**Flat air cylinder with a rod that does not turn**

**Who needs it and why**
- Builders of packing and assembly machines, who stack cylinders side by side in narrow frames.
- The tool on the rod must keep its angle without an extra guide. The machine guides the load sideways.

**Volume and cost**
- 2,000 pairs a year: 4,000 cylinders, each working alone.
- Factory cost aim: 45 euros a cylinder, fittings included.
- We are a small machining and assembly shop. Tooling budget: 15,000 euros in all. One person assembles with hand tools.

**Performance**
- Double-acting, stroke 320 mm, never short and at most 2 mm long.
- Moves 12 kg along the rod at 0.5 MPa, in any attitude, up to 500 mm/s. Speed is set by hand for each direction.
- Survives full-speed stops at both ends.
- Works from 0.05 to 0.7 MPa; must still move unloaded at 0.05 MPa. Proof pressure 1.05 MPa.
- Rod turns no more than 1.5° each way, under incidental twist up to 0.2 N m.
- No holding needed without air.

**Size and mass, each cylinder**
- Thickness 28 mm, with the tubes led along the body.
- Width 90 mm with fittings; length 520 mm with the rod in.
- Mass 1.3 kg with fittings.

**Environment**
- Indoors, −10 to 60 °C, filtered dry air.

**Must fit**
- Rod end M10 × 1.25, male.
- Ports G1/8 to ISO 16030; 6 mm tube.
- T-slot position switches: mouth 5.2 mm, inside 6.4 mm, depth 4.3 mm. Users add them without opening the cylinder.
- Brackets with a 22 mm centring hole at either end, or a flat plate against one broad face.

**Design reasoning**

## What 12 kg asks of the piston

Lifting 12 kg takes 118 N. I want twice that in thrust, for acceleration and friction: 236 N at 0.5 MPa, or 472 mm² of piston. That is about a round 25 mm bore.

The other load cases are:
- proof pressure, 1.05 MPa;
- a 12 kg load reaching the end at 500 mm/s, with 0.7 MPa still behind it;
- 0.2 N m of twist on the rod;
- full thrust on the rod when it is run out.

## Keeping the rod straight in 28 mm

| Layout | At the brief's limits | Verdict |
|---|---|---|
| Round 25 mm bore | Walls of 1.5 mm at 28 mm thickness. The piston can turn, so rod, bush and seal must all be non-round | Loses: three special sliding parts |
| Two 17.7 mm bores side by side | Same area and no turning, but two rods, pistons and bushes, and a yoke | Loses on the 45 euro aim |
| One oval bore, round rod | The flats stop the turning; rod bar, bush and rod seal are catalogue items | Chosen; one special seal |

The bore is 29 × 20 mm with half-round ends: π × 10² + 9 × 20 = 494 mm². A flatter 32.5 × 17 mm oval has almost the same area, but leaves only 0.14 mm between the bore and the cover screws' threads. With 29 × 20 mm that web is 1.1 mm, and 0.4 mm at the chamfered mouths.

The body is 40 × 25 mm, so the broad walls are 2.5 mm thick. Taken as a simply supported strip 29 mm wide, such a wall sees 6 × (1.05 × 29² / 8) / 2.5² = 106 MPa at proof pressure. That is a cautious figure, and 6063-T6 yields at 170 MPa or more.

## Force along the stroke

| | Out | In |
|---|---|---|
| Area | 494 mm² | 416 mm² |
| Thrust at 0.5 MPa | 247 N | 208 N |
| Left after 118 N of load and about 15 N of friction | 114 N | 75 N |

Inward thrust is only 1.8 times the load, not twice. Even so, 75 N / 12.3 kg gives 6 m/s², or 500 mm/s in about 20 mm, before the throttled exhaust pushes back. How much that takes must be measured.

At 0.05 MPa the inward thrust is 21 N. The seals must therefore break away at less. I estimate 15 N when greased, with the piston seal squeezed by only 0.3 mm.

## Rod and its two bearings

The rod end is M10, so 10 f7 hard-chromed C45 bar serves without a step. With the piston end taken as clamped and 406 mm of rod free, it buckles at π² × 205,000 × 487 / (4 × 406²) = 1.5 kN. Full thrust is 346 N.

Drawn in, the rod stands 32 mm out of the nose. Its spanner flats then end 5 mm short of the wiper, and a hard rear stop can sink the rod by 4 mm at most before metal meets metal. At 28 mm out they would end only 1 mm short, and could dip 3 mm under the wiper.

A sintered bronze bush, 16 mm long, sits in the rod cover. A calibrated PTFE strip round the piston is the second bearing. At full stroke their centres are 49 mm apart and the tip is 367 mm from the bush's centre. So 20 N across the tip puts 20 × 367 / 49 = 150 N on the strip. Side loads belong on the machine's guide.

The strip also carries the twist. Play on the flats acts 4.5 mm from the axis. Nominal play is 0.025 mm a side; a strip 0.02 mm thin and an H9 bore at its upper limit make it 0.071 mm, or 0.9°. This is why the strip is calibrated and the bore is drawn over a plug.

## Stopping without air cushions

Air cushions need a spear, a seal and a needle at each end. A urethane bumper costs less, if it can take the blow. The moving 12.3 kg carries 1.54 J. The worst case is a load hanging below a rod that runs downward: 346 + 118 = 464 N keeps pushing. At about 600 N/mm the bumper gives 3.2 mm, at 1.9 kN; with the rod level it is 2.9 mm and 1.75 kN. It stands 4 mm proud.

At the front stop the load's share of this blow, 1.9 − 0.35 = 1.55 kN, pulls on the rod's M6 stud. Tightened to 3 N m, the stud holds 3 / (0.2 × 0.006) = 2.5 kN, so the joint stays closed. Its relief is 4.6 mm across with a full radius and sees 150 MPa of tension from tightening.

Soft stops lengthen the stroke. The geometry gives 320.3 mm, and at 0.7 MPa both bumpers together add 1.1 mm.

## Two screws a cover, because of the port

Each cover plugs into the bore by 5.5 mm, with an O-ring, and is held by two M5 screws on a diagonal. A screw in the corner below the port would cut into the G1/8 thread. Two are enough: at 3 N m each holds 3 kN, against 519 N of proof load and the 1.9 kN blow on a whole cover.

The port sits 2.5 mm below the middle plane. On the plane, only 0.2 mm would remain between its thread and the upper screw's hole; now it is 2.7 mm. The free diagonal takes two M4 holes for end brackets. The upper face has two M5 holes for a plate.

## Switch rail

Two T-slots stand on the port edge, in a rail 4.4 mm high. Their floors lie 0.1 mm outside the covers, so switches slide in from either end. Two magnets sit in the piston under the PTFE strip, which keeps them captive.

## Making 4,000 a year on 15,000 euros of tools

| Piece | Material | Process |
|---|---|---|
| Barrel | aluminium 6063-T6 | extruded, cold drawn, sawn, tapped, hard anodised, bore polished |
| Rod cover | aluminium 6061-T6 | sawn from profile, turned, milled, anodised |
| Rear cover | aluminium 6061-T6 | sawn from profile, milled, anodised |
| Rod | steel C45 | chromed bar, ends turned, flats milled |
| Piston | aluminium 6061-T6 | milled, anodised |
| Piston seal | nitrile | moulded from a weighed charge |
| Bumper | TPU | injection moulded |

An extrusion die is cheap, and it gives the oval, the screw channels and the slots with no milling along the length. The barrel weighs 0.49 kg; in steel the same section would weigh 1.4 kg, over the limit for the whole cylinder. Two die-casting tools for the covers would eat the tooling budget, so both are cut from profile. Extrusion dies go to the barrel and the covers' plain profile, moulds to the seal and the bumper.

## Bought parts and air

Bought for each cylinder: bush, rod seal with wiper, guide strip, two O-rings, two magnets, four screws, the rod nut, two one-way flow-control elbows and a port extension with its washer. The elbows throttle the exhaust, so the front one sets the speed out and the rear one the speed in. The rear elbow stands on the extension, 10 mm high with its washer. The front socket swings over the rail with 0.55 mm to spare.

Air reaches each chamber through a 4 mm passage. At 500 mm/s that means 494 × 500 / 12.6 = about 20 m/s. Two 6 mm tubes come from the machine's valve. There are no cables until the user fits switches.

## Assembly and service

1. Press the bush into the rod cover on a sizing mandrel; fit the rod seal.
2. Snap in the bumpers and fit the covers' O-rings.
3. Bond the magnets, fit the piston seal, screw in the rod with adhesive, and wrap the strip round.
4. Grease the bore and slide the piston in past the lead-in.
5. Fit the covers, stroke the rod, then tighten the screws.
6. Fit extension, elbows and nut; test for leaks.

For new seals, a hand key undoes the two screws of a cover.

## Check against the brief

| Target | Verdict |
|---|---|
| Stroke 320, +2 mm | 320.3 nominal. Not shown never to be short: tolerances on barrel, piston, covers and bumpers must be set to take 0.3 mm at most. They also add to the upper limit, to be tested: about 321.4 at 0.7 MPa, but 322.0 if the urethane is as soft as 25 MPa |
| 12 kg at 0.5 MPa | Met: 118 N against 247 N out, 208 N in |
| 500 mm/s, set each way | To be tested with the chosen elbows |
| Full-speed stops | To be tested: 3.2 of 4 mm is an estimate. If the urethane is as soft as 25 MPa, the hanging load drives metal onto metal. Before release the urethane must be shown to keep the bumper above 2 × (1.54 J + 464 N × 4 mm) / (4 mm)² = 425 N/mm, also at 60 °C; a harder grade hits harder in the cold |
| Moves at 0.05 MPa | To be tested: about 15 N against 21 N |
| Proof 1.05 MPa | Met by the barrel, with 106 MPa in the wall. Not yet shown for the elbows: their 1.0 MPa is a working rating, and such fittings are commonly proofed at 1.5 times that, 1.5 MPa. Their maker must confirm at least 1.05 MPa before release; until then they come off for the proof test |
| Rod turn 1.5° | About 0.9° without pressure. To be tested at 0.7 MPa with 0.2 N m, since the broad walls bow. Hinged at their edges they would bow by 0.07 mm, but the profile is 5.5 mm thick there and clamps them, which leaves a fifth, 0.014 mm. That makes it (0.071 + 0.014) / 4.5 = 0.019, or 1.1°. It leaves 0.03 mm for the piston groove's tolerance, still to be set, and for the strip's wear |
| Thickness 28 mm | Met: 25 mm |
| Width 90 mm | Met: 81.2 mm, needle fully open |
| Length 520 mm | Met: 460.3 mm |
| Mass 1.3 kg | About 1.1 kg estimated; to be weighed |
| −10 to 60 °C | To be tested cold, for friction and bumper stiffness, and at 60 °C, for a bumper gone soft |
| Rod end, ports, tube, brackets, plate | Met: M10 × 1.25 male; G1/8 with 7.4 mm of full thread; 6 mm sockets; 22 mm nose and collar; two M5 holes a cover in the flat upper face |
| Switches added by the user | Slots met: 5.2, 6.4 and 4.3 mm. But the elbow at that end must come out first, at the rear with its extension. The buyer must say whether opening a port is allowed; if not, the rail needs a side entry for switches |
| 45 euros | Not costed; parts and labour must be priced before release. Served by the extruded barrel, plain bumpers, catalogue parts and covers without casting tools |
| 15,000 euros of tools | Open until the two extrusion dies, the drawing tools and the two moulds are quoted |
| One person, hand tools | To be tried on a first batch; the bush needs a hand press |

One trade-off remains. The lower broad face has no mounting holes, because the port's thread takes that room.

design.py (build123d, millimetres) builds the pieces and their assembly, and ends with product, the parts list, where each made piece names the folder of its shop programs. Its other words: bodies: what moves as one, the first standing still; joins: how the copies of a body hold; joints: a tree, each at 0 in the pose drawn; holds_by: the pair that keeps a setting, or hand, or load; lifted: off the floor for this move; flexible: thin and springy; stops: copies that meet at the end of a range; order: each copy with the way it comes from, and how far; show: about six seconds of the product at work; stands: false if it is held, hung or bolted down; mounted: what a wall, door or bench holds; yearly: how many are made in a year; spec: the ratings, loads, sizes and flows of such a product; drives: what moves each axis; tools: tool points with their payload.

FILE: design.py
"""Two flat double-acting air cylinders with oval pistons: 25 mm equivalent bore, 320 mm stroke.

A cylinder's own frame has Z along the rod toward the rear, X toward the port edge and Y out of the
upper broad face, with the origin in the barrel's front end.
"""

import math

from build123d import *


# Body
STROKE, OVERTRAVEL = 320, 0.3  # never short, and under 1.4 long when full pressure squeezes the bumpers
BODY_W, BODY_H, BODY_R = 40, 25, 4
BORE_W, BORE_H = 29, 20  # 494 mm2, the area of a round 25 mm bore
BORE_LEAD, BORE_LEAD_ANGLE = 0.6, 30  # lead-in for the seals
RAIL_OUT, RAIL_H, RAIL_R = 4.4, 20.5, 0.8  # the slots' floors stand clear of the covers, so switches slide in from either end
SLOT_PITCH, SLOT_MOUTH = 10, 5.2
SLOT_W, SLOT_DEPTH, SLOT_LIP, SLOT_R = 6.4, 4.3, 1.2, 0.25  # T-slots for 8-series cylinder switches, inside
SCREW_X, SCREW_Y = 15.5, 8
SCREW_D, SCREW_PITCH, SCREW_CORE, SCREW_CLEAR = 5, 0.8, 4.2, 5.8  # the wide clearance takes up the scatter of the extruded channels
SCREW_L, SCREW_THREAD, SCREW_MOUTH = 35, 15, 0.1
SCREW_HEAD_D, SCREW_HEAD_H, SCREW_KEY = 8.5, 5, 4  # ISO 4762 M5
SCREWS = [(SCREW_X, SCREW_Y), (-SCREW_X, -SCREW_Y)]
MOUTH = 0.3  # chamfer at the mouths of tapped holes
TAP_LEAD, TAP_ROOM = 2.5, 1.5  # pitches: the tap's lead beyond the full thread, and drilled hole under its tip
EDGE = 0.4  # broken edges
SEAM = 0.3  # the covers' edge against the barrel

# Covers
COVER_L = 26
NOSE_D, NOSE_L, COLLAR_L = 22, 14, 2
NOTCH_X, NOTCH_Y, NOTCH_R = 10, 2.5, 3.5
SPIGOT_L, SPIGOT_PLAY = 5.5, 0.05  # play a side
CORD_D, CORD_DEPTH, CORD_GROOVE, CORD_AT = 1.5, 1.15, 2, 2.4  # O-ring groove of the spigot
MOUNT_PITCH, MOUNT_AT = 18, 10
MOUNT_THREAD = 6  # full M5 thread, depth
END_D, END_PITCH, END_CORE, END_Y = 4, 0.7, 3.3, 9  # M4 for feet and flanges, clear of the port's thread
END_THREAD, END_TAP_LEAD = 5.5, 1.5  # full thread, and the lead of its bottoming tap in pitches
END_HOLES = [(SCREW_X, -END_Y), (-SCREW_X, END_Y)]
PORT_AT, PORT_Y = 15, -2.5
PORT_D, PORT_PITCH, PORT_CORE = 9.73, 0.907, 8.8  # G1/8, ISO 228
PORT_THREAD, PASSAGE_D = 7.4, 4  # full thread as ISO 16030 asks
SPOT_D, SPOT_DEPTH = 15, 0.3  # machined seat for the port's washer
AIR_D, AIR_BLIND_L = 12, 17.5  # air way on the axis: round the rod in front, blind in the rear cover
DRILL_POINT = 140

# Rod guide
BUSH_D, BUSH_L, BUSH_PRESS = 13, 16, 0.03  # ISO 2795 sintered bush, 13 r7 in a seat of 13 H7
BUSH_BORE = 10.03  # as fitted: it is pressed in on a mandrel that sizes it to 0.01 either way, for 0.03 to 0.07 of play on the rod
GLAND_MOUTH, GLAND_LAND, GLAND_D, GLAND_W = 13.4, 1.5, 16, 4.5
CUP_L, CUP_BITE, CUP_LIP = 4.2, 0.25, 0.7

# Bumper: polyurethane of 95 Shore A (40 MPa), 600 N/mm. The payload at full speed (1.54 J), with the thrust of 0.7 MPa
# behind it, squeezes it by 2.9 of the 4 mm that it stands proud, at 1.75 kN
RECESS_INSET, RECESS_L = 2.5, 6
BUMPER_PAD, BUMPER_CHANNEL, BUMPER_HOLE = 4, 6, 11.5
BUMPER_BULGE, BUMPER_DRAFT = 0.7, 1  # room round the pads to spread into
UNDERCUT_DEPTH, UNDERCUT_W, BUMPER_PLAY = 0.6, 1.5, 0.1  # its foot snaps into an undercut of the recess

# Piston
PISTON_L, PISTON_PLAY = 21, 0.25
PILOT_D, PILOT_L = 10.02, 4.5
STUD_TAP, STUD_DRILL = 12.5, 14.5  # blind, so no air passes the thread
SEAL_AT, SEAL_GROOVE, SEAL_DEPTH = 4, 2.4, 2.7
SEAL_H, SEAL_FOOT_W, SEAL_FOOT_H, SEAL_WEB = 3, 2.1, 1, 1.8  # squeezed 0.3; greased, piston and rod break away at about 15 N
WEAR_AT, WEAR_GROOVE, WEAR_PLAY, WEAR_GAP = 14, 9.7, 0.025, 2  # play a side; with that of strip and bore it sets the rod's roll
WEAR_L, WEAR_T, WEAR_UNDER = 9.5, 1.5, 0.02  # calibrated guide strip, and the most that it is under its thickness
MAGNET_W, MAGNET_H, MAGNET_L, MAGNET_X, MAGNET_PLAY = 5, 10, 3, 8.5, 0.2  # in slots under the wear ring, which keeps them captive

# Rod
ROD_D = 9.98  # piston-rod bar 10 f7, as sold: ground, hard chromed 20 microns and polished to Ra 0.2
ROD_OUT = 32  # beyond the nose when drawn in, with the flats clear of the wiper even when a hard stop sinks the rod in by 4
ROD_LEAD = 1  # length of the lead-in for the rod seal and the piston
TIP_D, TIP_PITCH, TIP_L, TIP_CHAMFER = 10, 1.25, 22, 1
RELIEF_D, RELIEF_L = 8.2, 2.5  # under the nut
FLATS_AF, FLATS_L, FLATS_RAMP = 9, 4.5, 30  # the ramp eases the seal on
STUD_D, STUD_PITCH, STUD_CORE, STUD_L, STUD_RELIEF_D, STUD_RELIEF_L = 6, 1, 5, 11, 4.6, 2
NUT_AF, NUT_L, NUT_AT = 17, 5, 15.5  # DIN 439 M10 x 1.25

# Flow-control elbow, along its port from the washer's seat
HEX_AF, STEM_THREAD_L = 14, 6
PORT_WASHER_L, SWIVEL_L, HEAD_WASHER_L, HEAD_L, BOSS_L = 3.5, 15, 1.5, 4, 3.5
SWIVEL_D, WASHER_D, BOSS_D = 14, 14.5, 10
WASHER_BORE = 9.7
OUTLET_AT, NECK_BLEND = 11.5, 1
NECK_D, NECK_L, SOCKET_D, SOCKET_L, OUTLET_L = 11.5, 13, 12.5, 23.5, 26
TUBE_D, COLLET_D, COLLET_FLANGE_D, COLLET_FLANGE_L = 6, 8, 11.5, 1.5  # push-in socket for 6 mm tube
TUBE_STOP, COLLET_IN, TUBE_SEAL_AT = 9, 16, 14.5
TUBE_CORD, TUBE_SEAL_DEPTH, TUBE_GROOVE = 1.5, 1.15, 2
STEM_BORE, SEAT_D, SEAT_AT, SEAT_L, CHAMBER_D, CHAMBER_TOP = 5.5, 2.6, 8, 3, 6, 21.5
SWIVEL_BORE, GALLERY_D, GALLERY_END, OUTLET_BORE = 9.8, 11.8, 2.2, 3
BYPASS_D, BYPASS_AT, CROSS_D, CROSS_AT = 2, 6.8, 2.5, 12.3
CHECK_D, CHECK_AT, CHECK_L, CHECK_BITE = 7, 8.3, 2.2, 0.4
SMALL_CORD, SMALL_DEPTH, SMALL_GROOVE, SWIVEL_RING_IN = 1, 0.8, 1.3, 1.2
NEEDLE_D, NEEDLE_SLOT = 5, 1
NEEDLE_PITCH, NEEDLE_TURNS = 0.5, 8  # the first five turns meter up to about 500 mm/s
NEEDLE_TIP_D, NEEDLE_SHANK_D, NEEDLE_CONE, NEEDLE_COLLAR_L = 2.2, 2.8, 2.5, 3.5
PORT_RING_BORE, PORT_CORD = 9.5, 1  # O-ring under the port washer, on the flat outside the port's chamfer
PORT_RING_SEAT, PORT_RING_DEPTH = 12, 0.8  # the washer's rim outside it carries the stem's clamping force
EXTENSION_L, EXTENSION_WASHER_L, EXTENSION_COLLAR, EXTENSION_FACE_D = 9, 1, 1, 13.9

NEAR_OUT, NEAR_ROLL = 36, 16
FAR_X, FAR_Y, FAR_TURN = 328, 117, 180.5
OUTLET_RISE = [-50, 0, 46, 27]  # near front, near rear, far front, far rear: degrees above the way to the barrel
HEX_TURN = [0, 35, 10, 20]
NEEDLE_OPEN = [1, 5, 1, 5]  # turns: 120 mm/s out, 480 mm/s in
ROD_TURN, NUT_TURN = 40, [38, 20]

# Air, in MPa
WORKING, MOST, PROOF = 0.5, 0.7, 1.05
STOP_BLOW = 1750

# Sizes that follow
STOP_AT = SPIGOT_L + BUMPER_PAD
TRAVEL = STROKE + OVERTRAVEL
BARREL_L = TRAVEL + PISTON_L + 2 * STOP_AT
NOSE_END = COVER_L + NOSE_L
BUSH_AT = NOSE_END - GLAND_LAND - GLAND_W - EDGE - BUSH_L
PISTON_HOME = STOP_AT + TRAVEL
WEAR_DEPTH = WEAR_T + WEAR_PLAY
PORT_X = BODY_W / 2 - SPOT_DEPTH
SCREW_TAP = SCREW_THREAD + TAP_LEAD * SCREW_PITCH
MOUNT_TAP = MOUNT_THREAD + TAP_LEAD * SCREW_PITCH
MOUNT_DRILL = MOUNT_TAP + TAP_ROOM * SCREW_PITCH
END_TAP = END_THREAD + END_TAP_LEAD * END_PITCH
END_DRILL = END_TAP + TAP_ROOM * END_PITCH
PORT_TAP = round(PORT_THREAD + TAP_LEAD * PORT_PITCH, 1)
PORT_DRILL = round(PORT_TAP + TAP_ROOM * PORT_PITCH, 1)
MAGNET_FLOOR, MAGNET_SLOT = MAGNET_X - MAGNET_W / 2, MAGNET_L + MAGNET_PLAY
SCREW_SEAT = COVER_L - SCREW_HEAD_H
ROD_L = PISTON_HOME + PILOT_L + NOSE_END + ROD_OUT  # tip to shoulder
SWIVEL_TOP = PORT_WASHER_L + SWIVEL_L
HEAD_AT = SWIVEL_TOP + HEAD_WASHER_L
STEM_TOP = HEAD_AT + HEAD_L + BOSS_L
SEAT_TOP = SEAT_AT + SEAT_L
NEEDLE_COLLAR_TOP = CHAMBER_TOP - NEEDLE_TURNS * NEEDLE_PITCH
NEEDLE_RING_AT = NEEDLE_COLLAR_TOP - NEEDLE_COLLAR_L / 2
SWIVEL_RINGS = [PORT_WASHER_L + SWIVEL_RING_IN, SWIVEL_TOP - SWIVEL_RING_IN]
PISTON_AREA = math.pi * BORE_H**2 / 4 + BORE_H * (BORE_W - BORE_H)
UP = (Align.CENTER, Align.CENTER, Align.MIN)
DOWN = (Align.CENTER, Align.CENTER, Align.MAX)


def oval(inset, mode=Mode.ADD):
    """The bore's outline, inset all round."""
    return SlotOverall(BORE_W - 2 * inset, BORE_H - 2 * inset, mode=mode)


def oval_band(inset):
    """What a groove takes away: all between the bore and the outline at that inset."""
    with BuildSketch() as band:
        oval(0)
        oval(inset, Mode.SUBTRACT)
    return band.sketch


def oval_ring(section):
    """A ring that follows the bore. Its section is drawn with x outward from the centre of a round end."""
    half = (BORE_W - BORE_H) / 2
    with BuildPart() as ring:
        for way in (1, -1):
            start = Plane((way * half, 0, 0), x_dir=(0, -way, 0), z_dir=(-way, 0, 0)) * section
            revolve(start, Axis((way * half, 0, 0), (0, 0, 1)), 180)
            extrude(start, 2 * half, dir=(-way, 0, 0))
    return ring.part


def turned(outline):
    """The solid of revolution about Z of an outline of (diameter, z)."""
    with BuildPart() as body:
        with BuildSketch(Plane.XZ):
            Polygon(*[(d / 2, z) for d, z in outline], align=None)
        revolve(axis=Axis.Z)
    return body.part


def tapped_hole(d, core, tap, drill, point=DRILL_POINT):
    """A blind tapped hole down from z = 0, with its chamfer and the drill's point."""
    tip = drill + core / 2 / math.tan(math.radians(point / 2))
    floor = [(core, -drill), (0, -tip if point < 180 else -drill)]
    return turned([(0, 0), (d + 2 * MOUTH, 0), (d, -MOUTH), (d, -tap), (core, -tap), *floor])


def hexagon(across, length):
    """A hexagon from z = 0 with chamfered corners."""
    corners = across / math.cos(math.radians(30))
    drop = (corners - across) / 2 * math.tan(math.radians(30))
    with BuildPart() as body:
        with BuildSketch():
            RegularPolygon(across / 2, 6, major_radius=False)
        extrude(amount=length)
        crown = [(0, 0), (across - 0.2, 0), (corners + 0.2, drop), (corners + 0.2, length - drop), (across - 0.2, length), (0, length)]
        add(turned(crown), mode=Mode.INTERSECT)
    return body.part


def barrel_section():
    """The extruded profile: bore, two screw channels and the switch rail."""
    face = BODY_W / 2 + RAIL_OUT
    with BuildSketch() as section:
        RectangleRounded(BODY_W, BODY_H, BODY_R)
        with Locations((face / 2, 0)):
            RectangleRounded(face, RAIL_H, RAIL_R)
        roots = section.vertices().filter_by_position(Axis.X, BODY_W / 2 - BODY_R, BODY_W / 2, inclusive=(False, False))
        fillet([corner for corner in roots if math.isclose(abs(corner.Y), RAIL_H / 2)], RAIL_R)
        for y in (SLOT_PITCH / 2, -SLOT_PITCH / 2):
            with Locations((face - (SLOT_DEPTH + SLOT_LIP) / 2, y)):
                RectangleRounded(SLOT_DEPTH - SLOT_LIP, SLOT_W, 2 * SLOT_R, mode=Mode.SUBTRACT)
            with Locations((face, y)):
                Rectangle(SLOT_DEPTH, SLOT_MOUTH, mode=Mode.SUBTRACT)
        lips = section.vertices().filter_by_position(Axis.X, face - 0.01, face + 0.01)
        fillet(lips.filter_by_position(Axis.Y, -(SLOT_PITCH + SLOT_W) / 2, (SLOT_PITCH + SLOT_W) / 2), 2 * SLOT_R)
        oval(0, Mode.SUBTRACT)
        with Locations(*SCREWS):
            Circle(SCREW_CORE / 2, mode=Mode.SUBTRACT)
    return section.sketch


def make_barrel():
    face, radius = BODY_W / 2 + RAIL_OUT, BORE_H / 2
    depth = BORE_LEAD / math.tan(math.radians(BORE_LEAD_ANGLE))
    with BuildSketch() as lead:
        Polygon((radius - 1, -depth), (radius, -depth), (radius + BORE_LEAD, 0), (radius, depth), (radius - 1, depth), align=None)
    channel = turned([(0, 0), (SCREW_D + 2 * SCREW_MOUTH, 0), (SCREW_D, -SCREW_MOUTH), (SCREW_D, -SCREW_TAP), (0, -SCREW_TAP)])
    with BuildPart() as barrel:
        extrude(barrel_section(), BARREL_L, dir=(0, 0, 1))
        for z, way in ((0, -1), (BARREL_L, 1)):
            with Locations((0, 0, z)):
                add(oval_ring(lead.face()), mode=Mode.SUBTRACT)
            with Locations(*[Plane((x, y, z), z_dir=(0, 0, way)) for x, y in SCREWS]):
                add(channel, mode=Mode.SUBTRACT)
            # The rail's free corner is broken
            with Locations((face, 0, z)):
                Box(EDGE * math.sqrt(2), BODY_H, EDGE * math.sqrt(2), rotation=(0, 45, 0), mode=Mode.SUBTRACT)
    return barrel.part


def cover_body(way, boss):
    """What both covers share. It lies on the side `way` of the barrel's end, z = 0; boss is the length of its nose or collar."""
    level = lambda z: Plane.XY.offset(way * z)
    outward = (0, 0, way)
    with BuildPart() as cover:
        with BuildSketch():
            RectangleRounded(BODY_W, BODY_H, BODY_R)
        extrude(amount=COVER_L, dir=outward)
        chamfer(cover.faces().sort_by(Axis((0, 0, 0), outward))[0].edges(), SEAM)
        with BuildSketch(level(COVER_L)):
            Circle(NOSE_D / 2)
        extrude(amount=boss, dir=outward)
        chamfer(cover.faces().sort_by(Axis((0, 0, 0), outward))[-1].edges(), EDGE)

        # Spigot with O-ring groove and bumper recess
        with BuildSketch():
            oval(SPIGOT_PLAY)
        extrude(amount=-SPIGOT_L, dir=outward)
        extrude(level(-CORD_AT) * oval_band(CORD_DEPTH), CORD_GROOVE / 2, both=True, mode=Mode.SUBTRACT)
        with BuildSketch(level(-SPIGOT_L)):
            oval(RECESS_INSET)
        extrude(amount=RECESS_L, dir=outward, mode=Mode.SUBTRACT)
        chamfer(cover.faces().sort_by(Axis((0, 0, 0), outward))[0].edges(), EDGE)
        with BuildSketch(level(RECESS_L - SPIGOT_L)):
            oval(RECESS_INSET - UNDERCUT_DEPTH)
        extrude(amount=-UNDERCUT_W, dir=outward, mode=Mode.SUBTRACT)

        # Corner notches and holes for the cover screws
        with BuildSketch(level(COVER_L)):
            with Locations(*[(s * (NOTCH_X + BODY_H / 2), s * (NOTCH_Y + BODY_H / 2)) for s in (1, -1)]):
                RectangleRounded(BODY_H, BODY_H, NOTCH_R)
        extrude(amount=-SCREW_HEAD_H, dir=outward, mode=Mode.SUBTRACT)
        with Locations(*SCREWS):
            Cylinder(SCREW_CLEAR / 2, 2 * COVER_L, mode=Mode.SUBTRACT)

        # Mounting holes in the upper broad face and in the end face; the lower face is plain
        with Locations(*[Plane((x * MOUNT_PITCH / 2, BODY_H / 2, way * MOUNT_AT), z_dir=(0, 1, 0)) for x in (1, -1)]):
            add(tapped_hole(SCREW_D, SCREW_CORE, MOUNT_TAP, MOUNT_DRILL), mode=Mode.SUBTRACT)
        with Locations(*[Plane((x, y, way * COVER_L), z_dir=outward) for x, y in END_HOLES]):
            add(tapped_hole(END_D, END_CORE, END_TAP, END_DRILL), mode=Mode.SUBTRACT)

        # G1/8 port and its passage to the axis
        with Locations(Plane((PORT_X, PORT_Y, way * PORT_AT), z_dir=(1, 0, 0))):
            Cylinder(SPOT_D / 2, 2 * SPOT_DEPTH, align=UP, mode=Mode.SUBTRACT)
            add(tapped_hole(PORT_D, PORT_CORE, PORT_TAP, PORT_DRILL, 180), mode=Mode.SUBTRACT)
            add(turned([(0, 0), (PASSAGE_D, 0), (PASSAGE_D, -PORT_X), (0, -PORT_X)]), mode=Mode.SUBTRACT)
    return cover.part


def make_rod_cover():
    groove = -NOSE_END + GLAND_LAND
    seat = groove + GLAND_W
    with BuildPart() as cover:
        add(cover_body(-1, NOSE_L))
        # Seal groove, bush seat and the air way round the rod
        add(turned([
            (0, -NOSE_END), (GLAND_MOUTH + 2 * EDGE, -NOSE_END), (GLAND_MOUTH, EDGE - NOSE_END), (GLAND_MOUTH, groove),
            (GLAND_D, groove), (GLAND_D, seat), (GLAND_MOUTH, seat), (BUSH_D, seat + EDGE), (BUSH_D, -BUSH_AT),
            (AIR_D, -BUSH_AT), (AIR_D, SPIGOT_L), (0, SPIGOT_L),
        ]), mode=Mode.SUBTRACT)
    return cover.part


def make_rear_cover():
    point = AIR_D / 2 / math.tan(math.radians(DRILL_POINT / 2))
    with BuildPart() as cover:
        add(cover_body(1, COLLAR_L))
        # Blind air way
        add(turned([(0, -SPIGOT_L), (AIR_D, -SPIGOT_L), (AIR_D, AIR_BLIND_L), (0, AIR_BLIND_L + point)]), mode=Mode.SUBTRACT)
    return cover.part


def make_rod():
    """From the tip at z = 0 to the piston's stud."""
    neck, end = TIP_L - RELIEF_L, ROD_L + STUD_L
    flats_end, run_out = TIP_L + FLATS_L, (ROD_D - FLATS_AF / 2) / math.tan(math.radians(FLATS_RAMP))
    fillet_r = STUD_RELIEF_L / 2
    with BuildPart() as rod:
        add(turned([
            (0, 0), (TIP_D - 2 * TIP_CHAMFER, 0), (TIP_D, TIP_CHAMFER), (TIP_D, neck), (RELIEF_D, neck), (RELIEF_D, TIP_L),
            (ROD_D - 2 * EDGE, TIP_L), (ROD_D, TIP_L + ROD_LEAD), (ROD_D, ROD_L - ROD_LEAD), (ROD_D - 2 * EDGE, ROD_L),
            (STUD_D, ROD_L), (STUD_D, end - 2 * EDGE), (STUD_D - 4 * EDGE, end), (0, end),
        ]))
        # The stud's relief is a full radius, since the blow at the front bumper passes through it
        with BuildSketch(Plane.XZ):
            with Locations((STUD_RELIEF_D / 2 + fillet_r, ROD_L + fillet_r)):
                Circle(fillet_r)
        revolve(axis=Axis.Z, mode=Mode.SUBTRACT)
        with BuildSketch(Plane.YZ):
            Polygon((FLATS_AF / 2, TIP_L), (ROD_D, TIP_L), (ROD_D, flats_end + run_out), (FLATS_AF / 2, flats_end), align=None)
            mirror(about=Plane.YZ)
        extrude(amount=ROD_D, both=True, mode=Mode.SUBTRACT)
    return rod.part


def make_piston():
    """From the rod side at z = 0: seal groove, then the wear ring's groove with a magnet slot across each round end."""
    with BuildPart() as piston:
        with BuildSketch():
            oval(PISTON_PLAY)
        extrude(amount=PISTON_L)
        extrude(Plane.XY.offset(SEAL_AT) * oval_band(SEAL_DEPTH), SEAL_GROOVE / 2, both=True, mode=Mode.SUBTRACT)
        extrude(Plane.XY.offset(WEAR_AT) * oval_band(WEAR_DEPTH), WEAR_GROOVE / 2, both=True, mode=Mode.SUBTRACT)
        with Locations(*[(s * (MAGNET_FLOOR + BORE_H / 2), 0, WEAR_AT) for s in (1, -1)]):
            Box(BORE_H, BORE_H, MAGNET_SLOT, mode=Mode.SUBTRACT)
        ends = [piston.faces().sort_by(Axis.Z)[k] for k in (0, -1)]
        chamfer([edge for end in ends for edge in end.outer_wire().edges()], EDGE)
        add(turned([(0, 0), (PILOT_D + 2 * MOUTH, 0), (PILOT_D, MOUTH), (PILOT_D, PILOT_L), (0, PILOT_L)]), mode=Mode.SUBTRACT)
        with Locations(Plane((0, 0, PILOT_L), z_dir=(0, 0, -1))):
            add(tapped_hole(STUD_D, STUD_CORE, STUD_TAP, STUD_DRILL), mode=Mode.SUBTRACT)
    return piston.part


def make_piston_seal():
    """A wide foot in the groove, and a round crown on the bore."""
    root = BORE_H / 2 - SEAL_DEPTH
    with BuildSketch() as section:
        with Locations((root, 0)):
            Rectangle(SEAL_FOOT_H, SEAL_FOOT_W, align=(Align.MIN, Align.CENTER))
            Rectangle(SEAL_H - SEAL_WEB / 2, SEAL_WEB, align=(Align.MIN, Align.CENTER))
        with Locations((root + SEAL_H - SEAL_WEB / 2, 0)):
            Circle(SEAL_WEB / 2)
    with BuildPart() as seal:
        add(oval_ring(section.face()))
    return seal.part


def make_wear_ring():
    """A length of guide strip, as it lies round the piston. It carries side load and the rod's torque to the bore."""
    with BuildPart() as ring:
        with BuildSketch():
            oval(WEAR_PLAY)
            oval(WEAR_DEPTH, Mode.SUBTRACT)
        extrude(amount=WEAR_L / 2, both=True)
        with Locations((-BORE_W / 2, 0, 0)):
            Box(BORE_H / 2, WEAR_GAP, 2 * WEAR_L, mode=Mode.SUBTRACT)
    return ring.part


def make_bumper():
    """Two pads on a barbed foot. The channel between them lets air by while the piston rests on them."""
    foot = UNDERCUT_W - BUMPER_PLAY
    with BuildPart() as bumper:
        with BuildSketch():
            oval(RECESS_INSET - UNDERCUT_DEPTH + BUMPER_PLAY)
        extrude(amount=foot)
        chamfer(bumper.faces().sort_by(Axis.Z)[0].edges(), 2 * MOUTH)
        Hole(BUMPER_HOLE / 2)
        with BuildSketch(Plane.XY.offset(foot)):
            oval(RECESS_INSET + BUMPER_BULGE)
            Circle(BUMPER_HOLE / 2, mode=Mode.SUBTRACT)
            Rectangle(BUMPER_CHANNEL, BORE_H, mode=Mode.SUBTRACT)
        extrude(amount=RECESS_L + BUMPER_PAD - foot, dir=(0, 0, 1), taper=BUMPER_DRAFT)
    return bumper.part


def make_cover_seal():
    """A round O-ring, as it lies in the oval groove."""
    with BuildSketch() as section:
        with Locations((BORE_H / 2 - CORD_DEPTH + CORD_D / 2, 0)):
            Circle(CORD_D / 2)
    with BuildPart() as seal:
        add(oval_ring(section.face()))
    return seal.part


def make_rod_seal():
    """A U-cup from its heel at z = 0, lips toward the pressure, with a wiper lip in the nose's mouth."""
    inner, outer, middle = ROD_D - 2 * CUP_BITE, GLAND_D + 2 * CUP_BITE, (ROD_D + GLAND_D) / 2
    heel = ROD_D + 2 * CUP_BITE
    with BuildPart() as seal:
        add(turned([
            (heel, 0), (inner, MOUTH - GLAND_LAND), (inner + 2 * CUP_LIP, MOUTH - GLAND_LAND), (GLAND_MOUTH, -EDGE), (GLAND_MOUTH, 0), (GLAND_D, 0),
            (GLAND_D, CUP_L / 2), (outer, CUP_L), (outer - 2 * CUP_LIP, CUP_L), (middle, CUP_L / 2),
            (inner + 2 * CUP_LIP, CUP_L), (inner, CUP_L), (heel, CUP_L / 2),
        ]))
    return seal.part


def make_rod_bush():
    with BuildPart() as bush:
        Cylinder((BUSH_D + BUSH_PRESS) / 2, BUSH_L, align=UP)
        Hole(BUSH_BORE / 2)
        chamfer(bush.edges().filter_by(GeomType.CIRCLE), MOUTH)
    return bush.part


def make_magnet():
    with BuildPart() as magnet:
        Box(MAGNET_W, MAGNET_H, MAGNET_L)
        chamfer(magnet.edges(), 0.2)
    return magnet.part


def make_cover_screw():
    with BuildPart() as screw:
        Cylinder(SCREW_HEAD_D / 2, SCREW_HEAD_H, align=UP)
        Cylinder(SCREW_D / 2, SCREW_L, align=DOWN)
        chamfer([screw.edges().filter_by(GeomType.CIRCLE).sort_by(Axis.Z)[k] for k in (0, -1)], SCREW_D / 10)
        with BuildSketch(Plane.XY.offset(SCREW_HEAD_H)):
            RegularPolygon(SCREW_KEY / 2, 6, major_radius=False)
        extrude(amount=-0.55 * SCREW_HEAD_H, mode=Mode.SUBTRACT)
    return screw.part


def make_rod_nut():
    with BuildPart() as nut:
        add(hexagon(NUT_AF, NUT_L))
        Hole(TIP_D / 2)
    return nut.part


def make_elbow_stem():
    """The hollow banjo bolt: throttle seat, needle chamber, and cross holes on both sides of the check seal."""
    with BuildPart() as stem:
        add(turned([(0, -STEM_THREAD_L), (PORT_D - 4 * EDGE, -STEM_THREAD_L), (PORT_D, 2 * EDGE - STEM_THREAD_L), (PORT_D, HEAD_AT), (0, HEAD_AT)]))
        with Locations((0, 0, HEAD_AT)):
            add(hexagon(HEX_AF, HEAD_L))
            Cylinder(BOSS_D / 2, HEAD_L + BOSS_L, align=UP)
        chamfer(stem.faces().sort_by(Axis.Z)[-1].edges(), 2 * EDGE)
        grooves = [(SWIVEL_BORE - 2 * SMALL_DEPTH, z - SMALL_GROOVE / 2, z + SMALL_GROOVE / 2) for z in SWIVEL_RINGS]
        for d, low, high in [*grooves, (CHECK_D, CHECK_AT, CHECK_AT + CHECK_L)]:
            add(turned([(d, low), (SWIVEL_D, low), (SWIVEL_D, high), (d, high)]), mode=Mode.SUBTRACT)
        add(turned([
            (0, -STEM_THREAD_L), (STEM_BORE, -STEM_THREAD_L), (STEM_BORE, SEAT_AT - 1), (SEAT_D, SEAT_AT), (SEAT_D, SEAT_TOP), (CHAMBER_D, SEAT_TOP),
            (CHAMBER_D, CHAMBER_TOP), (NEEDLE_D, CHAMBER_TOP), (NEEDLE_D, STEM_TOP), (0, STEM_TOP),
        ]), mode=Mode.SUBTRACT)
        for d, z in ((BYPASS_D, BYPASS_AT), (CROSS_D, CROSS_AT)):
            with Locations((0, 0, z)):
                Cylinder(d / 2, SWIVEL_D, rotation=(90, 0, 0), mode=Mode.SUBTRACT)
    return stem.part


def make_elbow_swivel():
    """The banjo ring, with its tube socket along X."""
    outlet = Plane.YZ.shift_origin((0, 0, OUTLET_AT))
    low, high = PORT_WASHER_L + GALLERY_END, SWIVEL_TOP - GALLERY_END
    seal_d = TUBE_D + 2 * TUBE_SEAL_DEPTH
    with BuildPart() as swivel:
        with Locations((0, 0, PORT_WASHER_L)):
            Cylinder(SWIVEL_D / 2, SWIVEL_L, align=UP)
        chamfer(swivel.edges().filter_by(GeomType.CIRCLE), MOUTH)
        with Locations(outlet):
            add(turned([(0, 0), (NECK_D, 0), (NECK_D, NECK_L), (SOCKET_D, NECK_L + 1), (SOCKET_D, SOCKET_L - EDGE), (SOCKET_D - 2 * EDGE, SOCKET_L), (0, SOCKET_L)]))
        fillet(swivel.edges().filter_by(GeomType.BSPLINE), NECK_BLEND)
        with Locations(outlet):
            add(turned([
                (0, TUBE_STOP), (TUBE_D, TUBE_STOP), (TUBE_D, TUBE_SEAL_AT - TUBE_GROOVE / 2), (seal_d, TUBE_SEAL_AT - TUBE_GROOVE / 2),
                (seal_d, COLLET_IN - EDGE), (COLLET_D + 1, COLLET_IN - EDGE), (COLLET_D + 1, COLLET_IN + 2), (COLLET_D, COLLET_IN + 2),
                (COLLET_D, SOCKET_L), (0, SOCKET_L),
            ]), mode=Mode.SUBTRACT)
        add(turned([
            (0, 0), (SWIVEL_BORE, 0), (SWIVEL_BORE, low), (GALLERY_D, low), (GALLERY_D, high), (SWIVEL_BORE, high), (SWIVEL_BORE, HEAD_AT), (0, HEAD_AT),
        ]), mode=Mode.SUBTRACT)
        with Locations(Plane.YZ.shift_origin((0, 0, CROSS_AT))):
            Cylinder(OUTLET_BORE / 2, TUBE_STOP + 1, align=UP, mode=Mode.SUBTRACT)
    return swivel.part


def make_elbow_needle():
    """As it stands when shut, with its fine cone in the seat."""
    tip = SEAT_TOP - NEEDLE_CONE
    shank = tip + NEEDLE_CONE * (NEEDLE_SHANK_D - NEEDLE_TIP_D) / (SEAT_D - NEEDLE_TIP_D)
    collar, collar_d, groove_d = NEEDLE_COLLAR_TOP - NEEDLE_COLLAR_L, CHAMBER_D - 0.1, CHAMBER_D - 2 * SMALL_DEPTH
    low, high, top = NEEDLE_RING_AT - SMALL_GROOVE / 2, NEEDLE_RING_AT + SMALL_GROOVE / 2, STEM_TOP
    with BuildPart() as needle:
        add(turned([
            (0, tip), (NEEDLE_TIP_D, tip), (NEEDLE_SHANK_D, shank), (NEEDLE_SHANK_D, collar), (collar_d, collar), (collar_d, low), (groove_d, low),
            (groove_d, high), (collar_d, high), (collar_d, NEEDLE_COLLAR_TOP), (NEEDLE_D, NEEDLE_COLLAR_TOP), (NEEDLE_D, top - EDGE),
            (NEEDLE_D - 2 * EDGE, top), (0, top),
        ]))
        with Locations((0, 0, top)):
            Box(NEEDLE_D, NEEDLE_SLOT, 2 * NEEDLE_SLOT, mode=Mode.SUBTRACT)
    return needle.part


def make_elbow_collet():
    """The release ring along Z from the stem's axis; its barb keeps it in the socket."""
    # The teeth that grip the tube are left off
    flange = OUTLET_L - COLLET_FLANGE_L
    with BuildPart() as collet:
        add(turned([
            (TUBE_D, COLLET_IN), (COLLET_D, COLLET_IN), (COLLET_D + 1, COLLET_IN + 1), (COLLET_D + 1, COLLET_IN + 2), (COLLET_D, COLLET_IN + 2),
            (COLLET_D, flange), (COLLET_FLANGE_D, flange), (COLLET_FLANGE_D, OUTLET_L - EDGE), (COLLET_FLANGE_D - 2 * EDGE, OUTLET_L),
            (TUBE_D + 4 * EDGE, OUTLET_L), (TUBE_D, OUTLET_L - 2 * EDGE),
        ]))
    return collet.part


def make_check_seal():
    """Air on its way in folds the lip aside; exhaust air spreads it and must pass the needle."""
    top, lip = CHECK_AT + CHECK_L, GALLERY_D + 2 * CHECK_BITE
    with BuildPart() as seal:
        add(turned([
            (CHECK_D, CHECK_AT), (CHECK_D + 2 * CUP_LIP, CHECK_AT), (CHECK_D + 3 * CUP_LIP, top - 1), (lip - 2 * CUP_LIP, CHECK_AT),
            (lip, CHECK_AT), (PORT_D, top), (CHECK_D, top),
        ]))
    return seal.part


def o_ring(bore, cord):
    with BuildPart() as ring:
        Torus((bore + cord) / 2, cord / 2)
    return ring.part


def washer(d, length):
    """Nylon, tight on the stem: it is captive and lets no air along the shank."""
    with BuildPart() as ring:
        Cylinder(d / 2, length, align=UP)
        chamfer(ring.edges().filter_by(GeomType.CIRCLE), 0.2)
        Hole(WASHER_BORE / 2)
    return ring.part


def make_swivel_seal():
    return o_ring(SWIVEL_BORE - 2 * SMALL_DEPTH, SMALL_CORD)


def make_needle_seal():
    return o_ring(CHAMBER_D - 2 * SMALL_DEPTH, SMALL_CORD)


def make_tube_seal():
    return o_ring(TUBE_D + 2 * TUBE_SEAL_DEPTH - 2 * TUBE_CORD + CUP_BITE, TUBE_CORD)


def make_port_washer():
    with BuildPart() as ring:
        add(washer(WASHER_D, PORT_WASHER_L))
        Cylinder(PORT_RING_SEAT / 2, PORT_RING_DEPTH, align=UP, mode=Mode.SUBTRACT)
    return ring.part


def make_port_seal():
    return o_ring(PORT_RING_BORE, PORT_CORD)


def make_head_washer():
    return washer(WASHER_D, HEAD_WASHER_L)


def make_extension_washer():
    return washer(HEX_AF, EXTENSION_WASHER_L)


def make_port_extension():
    """G1/8 male to female, from the face that bears on its washer."""
    tip = -EXTENSION_WASHER_L - STEM_THREAD_L
    with BuildPart() as extension:
        Cylinder(EXTENSION_FACE_D / 2, EXTENSION_L, align=UP)
        with Locations((0, 0, EXTENSION_COLLAR)):
            add(hexagon(HEX_AF, EXTENSION_L - 2 * EXTENSION_COLLAR))
        add(turned([(0, tip), (PORT_D - 4 * EDGE, tip), (PORT_D, tip + 2 * EDGE), (PORT_D, 0), (0, 0)]))
        Hole(STEM_BORE / 2)
        with Locations((0, 0, EXTENSION_L)):
            Hole(PORT_D / 2, PORT_THREAD)
    return extension.part


def point(place, x=0, y=0, z=0):
    return list((place * Pos(x, y, z)).position)


def heading(place, x=0, y=0, z=1):
    return list((place * Pos(x, y, z)).position - place.position)

# Where things lie. Lists run near cylinder, far cylinder; within a cylinder front, rear.
LYING = Location(Plane.YZ)
NEAR_Z = BODY_R + (BODY_W / 2 - BODY_R) * math.sin(math.radians(NEAR_ROLL)) + (BODY_H / 2 - BODY_R) * math.cos(math.radians(NEAR_ROLL))
CYLINDERS = [Pos(0, 0, NEAR_Z) * Rot(X=NEAR_ROLL) * LYING, Pos(FAR_X, FAR_Y, BODY_H / 2) * Rot(Z=FAR_TURN) * LYING]
RUN_OUT = [NEAR_OUT, 0]
PISTONS = [c * Pos(Z=PISTON_HOME - out) for c, out in zip(CYLINDERS, RUN_OUT)]
RODS = [p * Pos(Z=PILOT_L - ROD_L) * Rot(Z=ROD_TURN) for p in PISTONS]
ENDS = [end for c in CYLINDERS for end in (c, c * Pos(Z=BARREL_L) * Rot(Y=180))]  # Z into the barrel
PORTS = [c * Location(Plane((PORT_X, PORT_Y, z), x_dir=(0, 0, 1), z_dir=(1, 0, 0))) for c in CYLINDERS for z in (-PORT_AT, BARREL_L + PORT_AT)]
SEATS = [port * Pos(Z=k % 2 * (EXTENSION_WASHER_L + EXTENSION_L)) for k, port in enumerate(PORTS)]
STEMS = [seat * Rot(Z=-turn) for seat, turn in zip(SEATS, HEX_TURN)]
SWIVELS = [seat * Rot(Z=180 + rise if k % 2 else -rise) for k, (seat, rise) in enumerate(zip(SEATS, OUTLET_RISE))]
OUTLETS = [swivel * Pos(Z=OUTLET_AT) * Rot(Y=90) for swivel in SWIVELS]
NEEDLES = [stem * Pos(Z=turns * NEEDLE_PITCH) for stem, turns in zip(STEMS, NEEDLE_OPEN)]

if __name__ == "__main__":
    barrel, rod_cover, rear_cover, rod, piston = make_barrel(), make_rod_cover(), make_rear_cover(), make_rod(), make_piston()
    piston_seal, wear_ring, bumper, cover_seal, rod_seal = make_piston_seal(), make_wear_ring(), make_bumper(), make_cover_seal(), make_rod_seal()
    bush, magnet, screw, nut = make_rod_bush(), make_magnet(), make_cover_screw(), make_rod_nut()
    stem, swivel, needle, collet, check_seal = make_elbow_stem(), make_elbow_swivel(), make_elbow_needle(), make_elbow_collet(), make_check_seal()
    swivel_seal, needle_seal, tube_seal, port_seal = make_swivel_seal(), make_needle_seal(), make_tube_seal(), make_port_seal()
    port_washer, head_washer, extension, extension_washer = make_port_washer(), make_head_washer(), make_port_extension(), make_extension_washer()
    assembly = Compound(children=[
        *[c * barrel for c in CYLINDERS],  # Barrel
        *[c * rod_cover for c in CYLINDERS],  # Rod cover
        *[c * Pos(Z=BARREL_L) * rear_cover for c in CYLINDERS],  # Rear cover
        *[c * Pos(x, y, z) * Rot(X=turn) * screw for c in CYLINDERS for z, turn in ((-SCREW_SEAT, 180), (BARREL_L + SCREW_SEAT, 0)) for x, y in SCREWS],  # Cover screw
        *[end * Pos(Z=CORD_AT) * cover_seal for end in ENDS],  # Cover seal
        *[end * Pos(Z=SPIGOT_L - RECESS_L) * bumper for end in ENDS],  # Bumper
        *[c * Pos(Z=-BUSH_AT - BUSH_L) * bush for c in CYLINDERS],  # Rod bush
        *[c * Pos(Z=GLAND_LAND - NOSE_END) * rod_seal for c in CYLINDERS],  # Rod seal
        *[r * rod for r in RODS],  # Rod
        *[r * Pos(Z=NUT_AT) * Rot(Z=turn) * nut for r, turn in zip(RODS, NUT_TURN)],  # Rod nut
        *[p * piston for p in PISTONS],  # Piston
        *[p * Pos(Z=SEAL_AT) * piston_seal for p in PISTONS],  # Piston seal
        *[p * Pos(Z=WEAR_AT) * wear_ring for p in PISTONS],  # Wear ring
        *[p * Pos(x, 0, WEAR_AT) * magnet for p in PISTONS for x in (MAGNET_X, -MAGNET_X)],  # Magnet
        *[port * extension_washer for port in PORTS[1::2]],  # Extension washer
        *[s * Pos(Z=-EXTENSION_L) * extension for s in STEMS[1::2]],  # Port extension
        *[s * stem for s in STEMS],  # Elbow stem
        *[s * port_washer for s in STEMS],  # Port washer
        *[s * Pos(Z=PORT_RING_DEPTH / 2) * port_seal for s in STEMS],  # Port seal
        *[s * Pos(Z=SWIVEL_TOP) * head_washer for s in STEMS],  # Head washer
        *[s * check_seal for s in STEMS],  # Check seal
        *[s * Pos(Z=z) * swivel_seal for s in STEMS for z in SWIVEL_RINGS],  # Swivel seal
        *[s * swivel for s in SWIVELS],  # Elbow swivel
        *[o * collet for o in OUTLETS],  # Elbow collet
        *[o * Pos(Z=TUBE_SEAL_AT) * tube_seal for o in OUTLETS],  # Tube seal
        *[n * needle for n in NEEDLES],  # Elbow needle
        *[n * Pos(Z=NEEDLE_RING_AT) * needle_seal for n in NEEDLES],  # Needle seal
    ])


def thread(male, d, pitch, start, end):
    return {"male": male, "d": d, "pitch": pitch, "from": list(start), "to": list(end)}


def port_thread(way):
    return thread(False, PORT_D, PORT_PITCH, (PORT_X, PORT_Y, way * PORT_AT), (PORT_X - PORT_THREAD, PORT_Y, way * PORT_AT))


def elbow_part(material, finish, **more):
    return {"bought": "one-way flow control banjo elbow G1/8 for 6 mm tube, meter-out, 10 bar", "material": material, "finish": finish, **more}


def copies(piece, k, each=1):
    """The copies of a piece on cylinder, or elbow, number k."""
    return [f"{piece}-{each * k + n + 1}" for n in range(each)]


def elbow_copies(k):
    single = ("Elbow stem", "Port washer", "Port seal", "Head washer", "Check seal", "Elbow swivel", "Elbow collet", "Tube seal", "Elbow needle", "Needle seal")
    return [f"{piece}-{k + 1}" for piece in single] + copies("Swivel seal", k, 2)


def assembly_steps(k):
    """One cylinder: both covers and the piston are built aside, then go into the barrel."""
    # Bore, rod, bush and all seals are greased for life with lithium-soap pneumatic grease as they go in.
    n, front, rear = k + 1, 2 * k, 2 * k + 1
    ahead, behind, side = heading(CYLINDERS[k], z=-1), heading(CYLINDERS[k]), heading(PORTS[front])
    put = lambda names, way, travel: {"put": names, "from": way, "travel": travel}
    screws, magnets = copies("Cover screw", k, 4), copies("Magnet", k, 2)
    return [
        {"group": f"rod cover {n}", "steps": [
            {"put": [f"Rod cover-{n}"]},
            put([f"Rod bush-{n}"], ahead, 30),  # on the sizing mandrel; its bore is then plug-gauged
            put([f"Rod seal-{n}"], ahead, 10),
            put(copies("Bumper", front), behind, 15),
            put(copies("Cover seal", front), behind, 10),
        ]},
        {"group": f"rear cover {n}", "steps": [
            {"put": [f"Rear cover-{n}"]},
            put(copies("Bumper", rear), ahead, 15),
            put(copies("Cover seal", rear), ahead, 10),
        ]},
        {"group": f"piston {n}", "steps": [
            {"put": [f"Piston-{n}"]},
            put(magnets[:1], side, 15),  # both with their north pole toward the rod
            put(magnets[1:], heading(PORTS[front], z=-1), 15),
            put([f"Piston seal-{n}"], ahead, 10),
            put([f"Rod-{n}"], ahead, 25),
            {"put": [f"Wear ring-{n}"], "in_place": "wound"},
        ]},
        put([f"Barrel-{n}"], [0, 0, 1], 60),
        put([f"@piston {n}"], ahead, BARREL_L + 5),
        put([f"@rod cover {n}"], ahead, NOSE_END + ROD_OUT + RUN_OUT[k] + 10),
        put(screws[:2], ahead, SCREW_L + 5),
        put([f"@rear cover {n}"], behind, 15),
        put(screws[2:], behind, SCREW_L + 5),
        put([f"Extension washer-{n}"], side, 10),
        put([f"Port extension-{n}"], side, 12),
        put(elbow_copies(front), side, 12),
        put(elbow_copies(rear), side, 12),
        put([f"Rod nut-{n}"], ahead, TIP_L + 5),
    ]


SIDES = ["near", "far"]
ELBOWS = [f"{side} {end}" for side in SIDES for end in ("front", "rear")]
PLATED, BLACK = "nickel", "black rubber"

product = {
    "name": "Flat air cylinders with oval piston, 25 x 320, a pair",
    "yearly": 2000,  # pairs; the maker sells these 4000 cylinders singly
    "pieces": {
        "Barrel": {"folder": "barrel", "material": "aluminium 6063-T6", "finish": "anodised aluminium"},
        "Rod cover": {"folder": "rod_cover", "material": "aluminium 6061-T6", "finish": "anodised aluminium", "threads": [port_thread(-1)]},
        "Rear cover": {"folder": "rear_cover", "material": "aluminium 6061-T6", "finish": "anodised aluminium", "threads": [port_thread(1)]},
        # The rod's chrome comes with its bar; the threads and flats are bare steel
        "Rod": {"folder": "rod", "material": "steel C45", "finish": "chrome", "threads": [
            thread(True, TIP_D, TIP_PITCH, (0, 0, 0), (0, 0, TIP_L - RELIEF_L)),
            thread(True, STUD_D, STUD_PITCH, (0, 0, ROD_L + STUD_L), (0, 0, ROD_L + STUD_RELIEF_L))]},
        "Piston": {"folder": "piston", "material": "aluminium 6061-T6", "finish": "anodised aluminium", "threads": [
            thread(False, STUD_D, STUD_PITCH, (0, 0, PILOT_L), (0, 0, PILOT_L + STUD_TAP))]},
        "Piston seal": {"folder": "piston_seal", "material": "rubber NBR", "finish": BLACK},
        "Bumper": {"folder": "bumper", "material": "TPU", "finish": "#d9a441 plastic"},
        "Cover screw": {"bought": f"ISO4762 M{SCREW_D}x{SCREW_L}", "finish": "zinc steel"},
        "Cover seal": {"bought": f"O-ring 23 x {CORD_D} NBR 70", "material": "rubber NBR", "finish": BLACK},
        "Wear ring": {"bought": f"PTFE guide strip {WEAR_L} x {WEAR_T}, calibrated to 0/-{WEAR_UNDER}, cut to length", "material": "PTFE", "finish": "#5a4632 plastic", "flexible": True},
        "Rod bush": {"bought": "oil-filled sintered bronze bush ISO 2795 10 x 13 x 16", "material": "sintered bronze", "finish": "bronze"},
        "Rod seal": {"bought": "pneumatic rod seal with wiper lip 10 x 16 NBR", "material": "rubber NBR", "finish": BLACK},
        # The rod nut runs free until it is jammed against the user's load
        "Rod nut": {"bought": "thin nut DIN 439 M10 x 1.25", "material": "steel", "finish": "zinc steel", "threads": [
            thread(False, TIP_D, TIP_PITCH, (0, 0, 0), (0, 0, NUT_L))]},
        "Magnet": {"bought": f"neodymium block magnet {MAGNET_H} x {MAGNET_W} x {MAGNET_L}, N42, poles on the broad faces", "material": "NdFeB", "grams": 1.1, "finish": PLATED},
        "Extension washer": {"bought": "sealing washer G1/8, nylon", "material": "PA6", "finish": "black plastic"},
        "Port extension": {"bought": "hexagon extension G1/8 male to female", "material": "brass", "finish": PLATED, "threads": [
            thread(True, PORT_D, PORT_PITCH, (0, 0, 0), (0, 0, -EXTENSION_WASHER_L - STEM_THREAD_L)),
            thread(False, PORT_D, PORT_PITCH, (0, 0, EXTENSION_L), (0, 0, EXTENSION_L - PORT_THREAD))]},
        "Elbow stem": elbow_part("brass", PLATED, threads=[
            thread(True, PORT_D, PORT_PITCH, (0, 0, 0), (0, 0, -STEM_THREAD_L)),
            thread(False, NEEDLE_D, NEEDLE_PITCH, (0, 0, STEM_TOP), (0, 0, CHAMBER_TOP))]),
        "Elbow swivel": elbow_part("brass", PLATED),
        "Elbow needle": elbow_part("stainless steel 303", "stainless steel", threads=[
            thread(True, NEEDLE_D, NEEDLE_PITCH, (0, 0, NEEDLE_COLLAR_TOP), (0, 0, STEM_TOP))]),
        "Elbow collet": elbow_part("brass", PLATED),
        "Port washer": elbow_part("PA6", "black plastic"),
        "Head washer": elbow_part("PA6", "black plastic"),
        "Port seal": elbow_part("rubber NBR", BLACK),
        "Check seal": elbow_part("rubber NBR", BLACK),
        "Swivel seal": elbow_part("rubber NBR", BLACK),
        "Needle seal": elbow_part("rubber NBR", BLACK),
        "Tube seal": elbow_part("rubber NBR", BLACK),
    },
    "bodies": {
        "barrels": ["Barrel-1", "Barrel-2"],  # nothing joins the two cylinders; each stands still on its own
        **{f"{side} rod": [f"{piece}-{k + 1}" for piece in ("Rod", "Rod nut", "Piston", "Piston seal", "Wear ring")] + copies("Magnet", k, 2) for k, side in enumerate(SIDES)},
        **{f"{name} outlet": [f"{piece}-{k + 1}" for piece in ("Elbow swivel", "Elbow collet", "Tube seal")] for k, name in enumerate(ELBOWS)},
        **{f"{name} needle": [f"{piece}-{k + 1}" for piece in ("Elbow needle", "Needle seal")] for k, name in enumerate(ELBOWS)},
    },
    "joins": [join for k in (0, 1) for join in (
        [f"Rod bush-{k + 1}", f"Rod cover-{k + 1}", "press"],
        [f"Bumper-{2 * k + 1}", f"Rod cover-{k + 1}", "snap"],
        [f"Bumper-{2 * k + 2}", f"Rear cover-{k + 1}", "snap"],
        [f"Rod-{k + 1}", f"Piston-{k + 1}", "glue"],  # screwed home at 3 N m (2.5 kN, more than the hardest stop), with locking adhesive on thread and pilot
        *[[name, f"Barrel-{k + 1}", "glue"] for name in copies("Cover screw", k, 4)],  # 3 N m, with a thread lock that a hand key undoes
        *[[name, f"Piston-{k + 1}", "glue"] for name in copies("Magnet", k, 2)],
    )],
    "joints": [
        *[{"name": f"{side} stroke", "type": "slide", "on": "barrels", "moves": f"{side} rod", "at": point(c, z=-BUSH_AT), "axis": heading(c, z=-1),
           "range": [-out, TRAVEL - out]} for side, c, out in zip(SIDES, CYLINDERS, RUN_OUT)],
        *[{"name": f"{name} swivel", "type": "hinge", "on": "barrels", "moves": f"{name} outlet", "at": point(SEATS[k], z=OUTLET_AT), "axis": heading(SEATS[k]),
           "holds_by": [f"Port washer-{k + 1}", f"Elbow swivel-{k + 1}"], "lifted": True} for k, name in enumerate(ELBOWS)],
        *[{"name": f"{name} throttle", "type": "screw", "on": "barrels", "moves": f"{name} needle", "at": point(SEATS[k], z=CHAMBER_TOP), "axis": heading(SEATS[k]),
           "pitch": NEEDLE_PITCH, "range": [-360 * NEEDLE_OPEN[k], 360 * (NEEDLE_TURNS - NEEDLE_OPEN[k])],
           "holds_by": [f"Needle seal-{k + 1}", f"Elbow stem-{k + 1}"]} for k, name in enumerate(ELBOWS)],
    ],
    "stops": [{"joint": f"{side} stroke", "at": at - RUN_OUT[k], "between": [f"Piston-{k + 1}", f"Bumper-{2 * k + end}"]}
              for k, side in enumerate(SIDES) for at, end in ((TRAVEL, 1), (0, 2))],
    # Supply: filtered air at 0.05 to 0.7 MPa from the host machine's 5/2 valve, by a 6 mm tube to each elbow. The rear port runs
    # the rod out and the front port draws it in. The host's stop button vents the supply. There are no electric parts.
    # The forces are those running out; drawing in, the rod takes a sixth off them (208 N rated, 291 N peak)
    "drives": [{"joint": f"{side} stroke", "by": [f"Barrel-{k + 1}", f"Piston-{k + 1}"], "rated": round(WORKING * PISTON_AREA), "peak": round(MOST * PISTON_AREA),
                "speed": 500, "brake": False} for k, side in enumerate(SIDES)],
    # The payload is lifted along the rod or runs on the host's guide; it never hangs across the rod
    "tools": [{"on": f"Rod-{k + 1}", "at": point(r), "payload_kg": 12} for k, r in enumerate(RODS)],
    "order": assembly_steps(0) + assembly_steps(1),
    "show": [
        {"move": {f"{side} front throttle": 3 * 360 for side in SIDES}, "seconds": 0.8},
        {"move": {"near stroke": STROKE - NEAR_OUT}, "seconds": 1.2},
        {"move": {"far stroke": STROKE}, "seconds": 1.2},
        {"move": {"near stroke": -NEAR_OUT, "far stroke": 0}, "seconds": 1.4},
        {"move": {"near stroke": STROKE - NEAR_OUT, "far stroke": STROKE}, "seconds": 1},
        {"move": {"near stroke": 0, "far stroke": 0}, "seconds": 1.2},
    ],
    "stands": False,
    "mounted": [f"{piece}-{n}" for piece in ("Rod cover", "Rear cover") for n in (1, 2)],
    "spec": {
        "grams": 2200,
        "mates": [["Rod-1", "M10x1.25"], ["Rod cover-1", "G1/8"], ["Rear cover-1", "G1/8"]],
        "work": [{"drive": f"{side} stroke", "by": "fluid", "out": f"{side} stroke", "travel": STROKE, "newtons": round(0.7 * WORKING * PISTON_AREA),
                  "rated": round(WORKING * PISTON_AREA)} for side in SIDES],
        "loads": [{"in": "Barrel-1", "bar": 10 * PROOF},
                  {"on": "Rod-1", "newtons": round(MOST * PISTON_AREA), "way": heading(RODS[0]), "at": point(RODS[0])},
                  {"on": "Rod-2", "newtons": STOP_BLOW, "way": heading(RODS[1]), "at": point(RODS[1])}],
        # From each tube socket of the near cylinder to its chamber
        "flows": [{"of": "air", "bar": 10 * MOST, "in": point(OUTLETS[k], z=TUBE_STOP + 2), "out": point(ENDS[k], y=BORE_H / 2 - 2, z=STOP_AT + 5), "bore": 1.5,
                   "open": {f"{ELBOWS[k]} throttle": 360 * (NEEDLE_TURNS - NEEDLE_OPEN[k])}, "shut": {f"{ELBOWS[k]} throttle": -360 * NEEDLE_OPEN[k]}} for k in (0, 1)],
    },
}
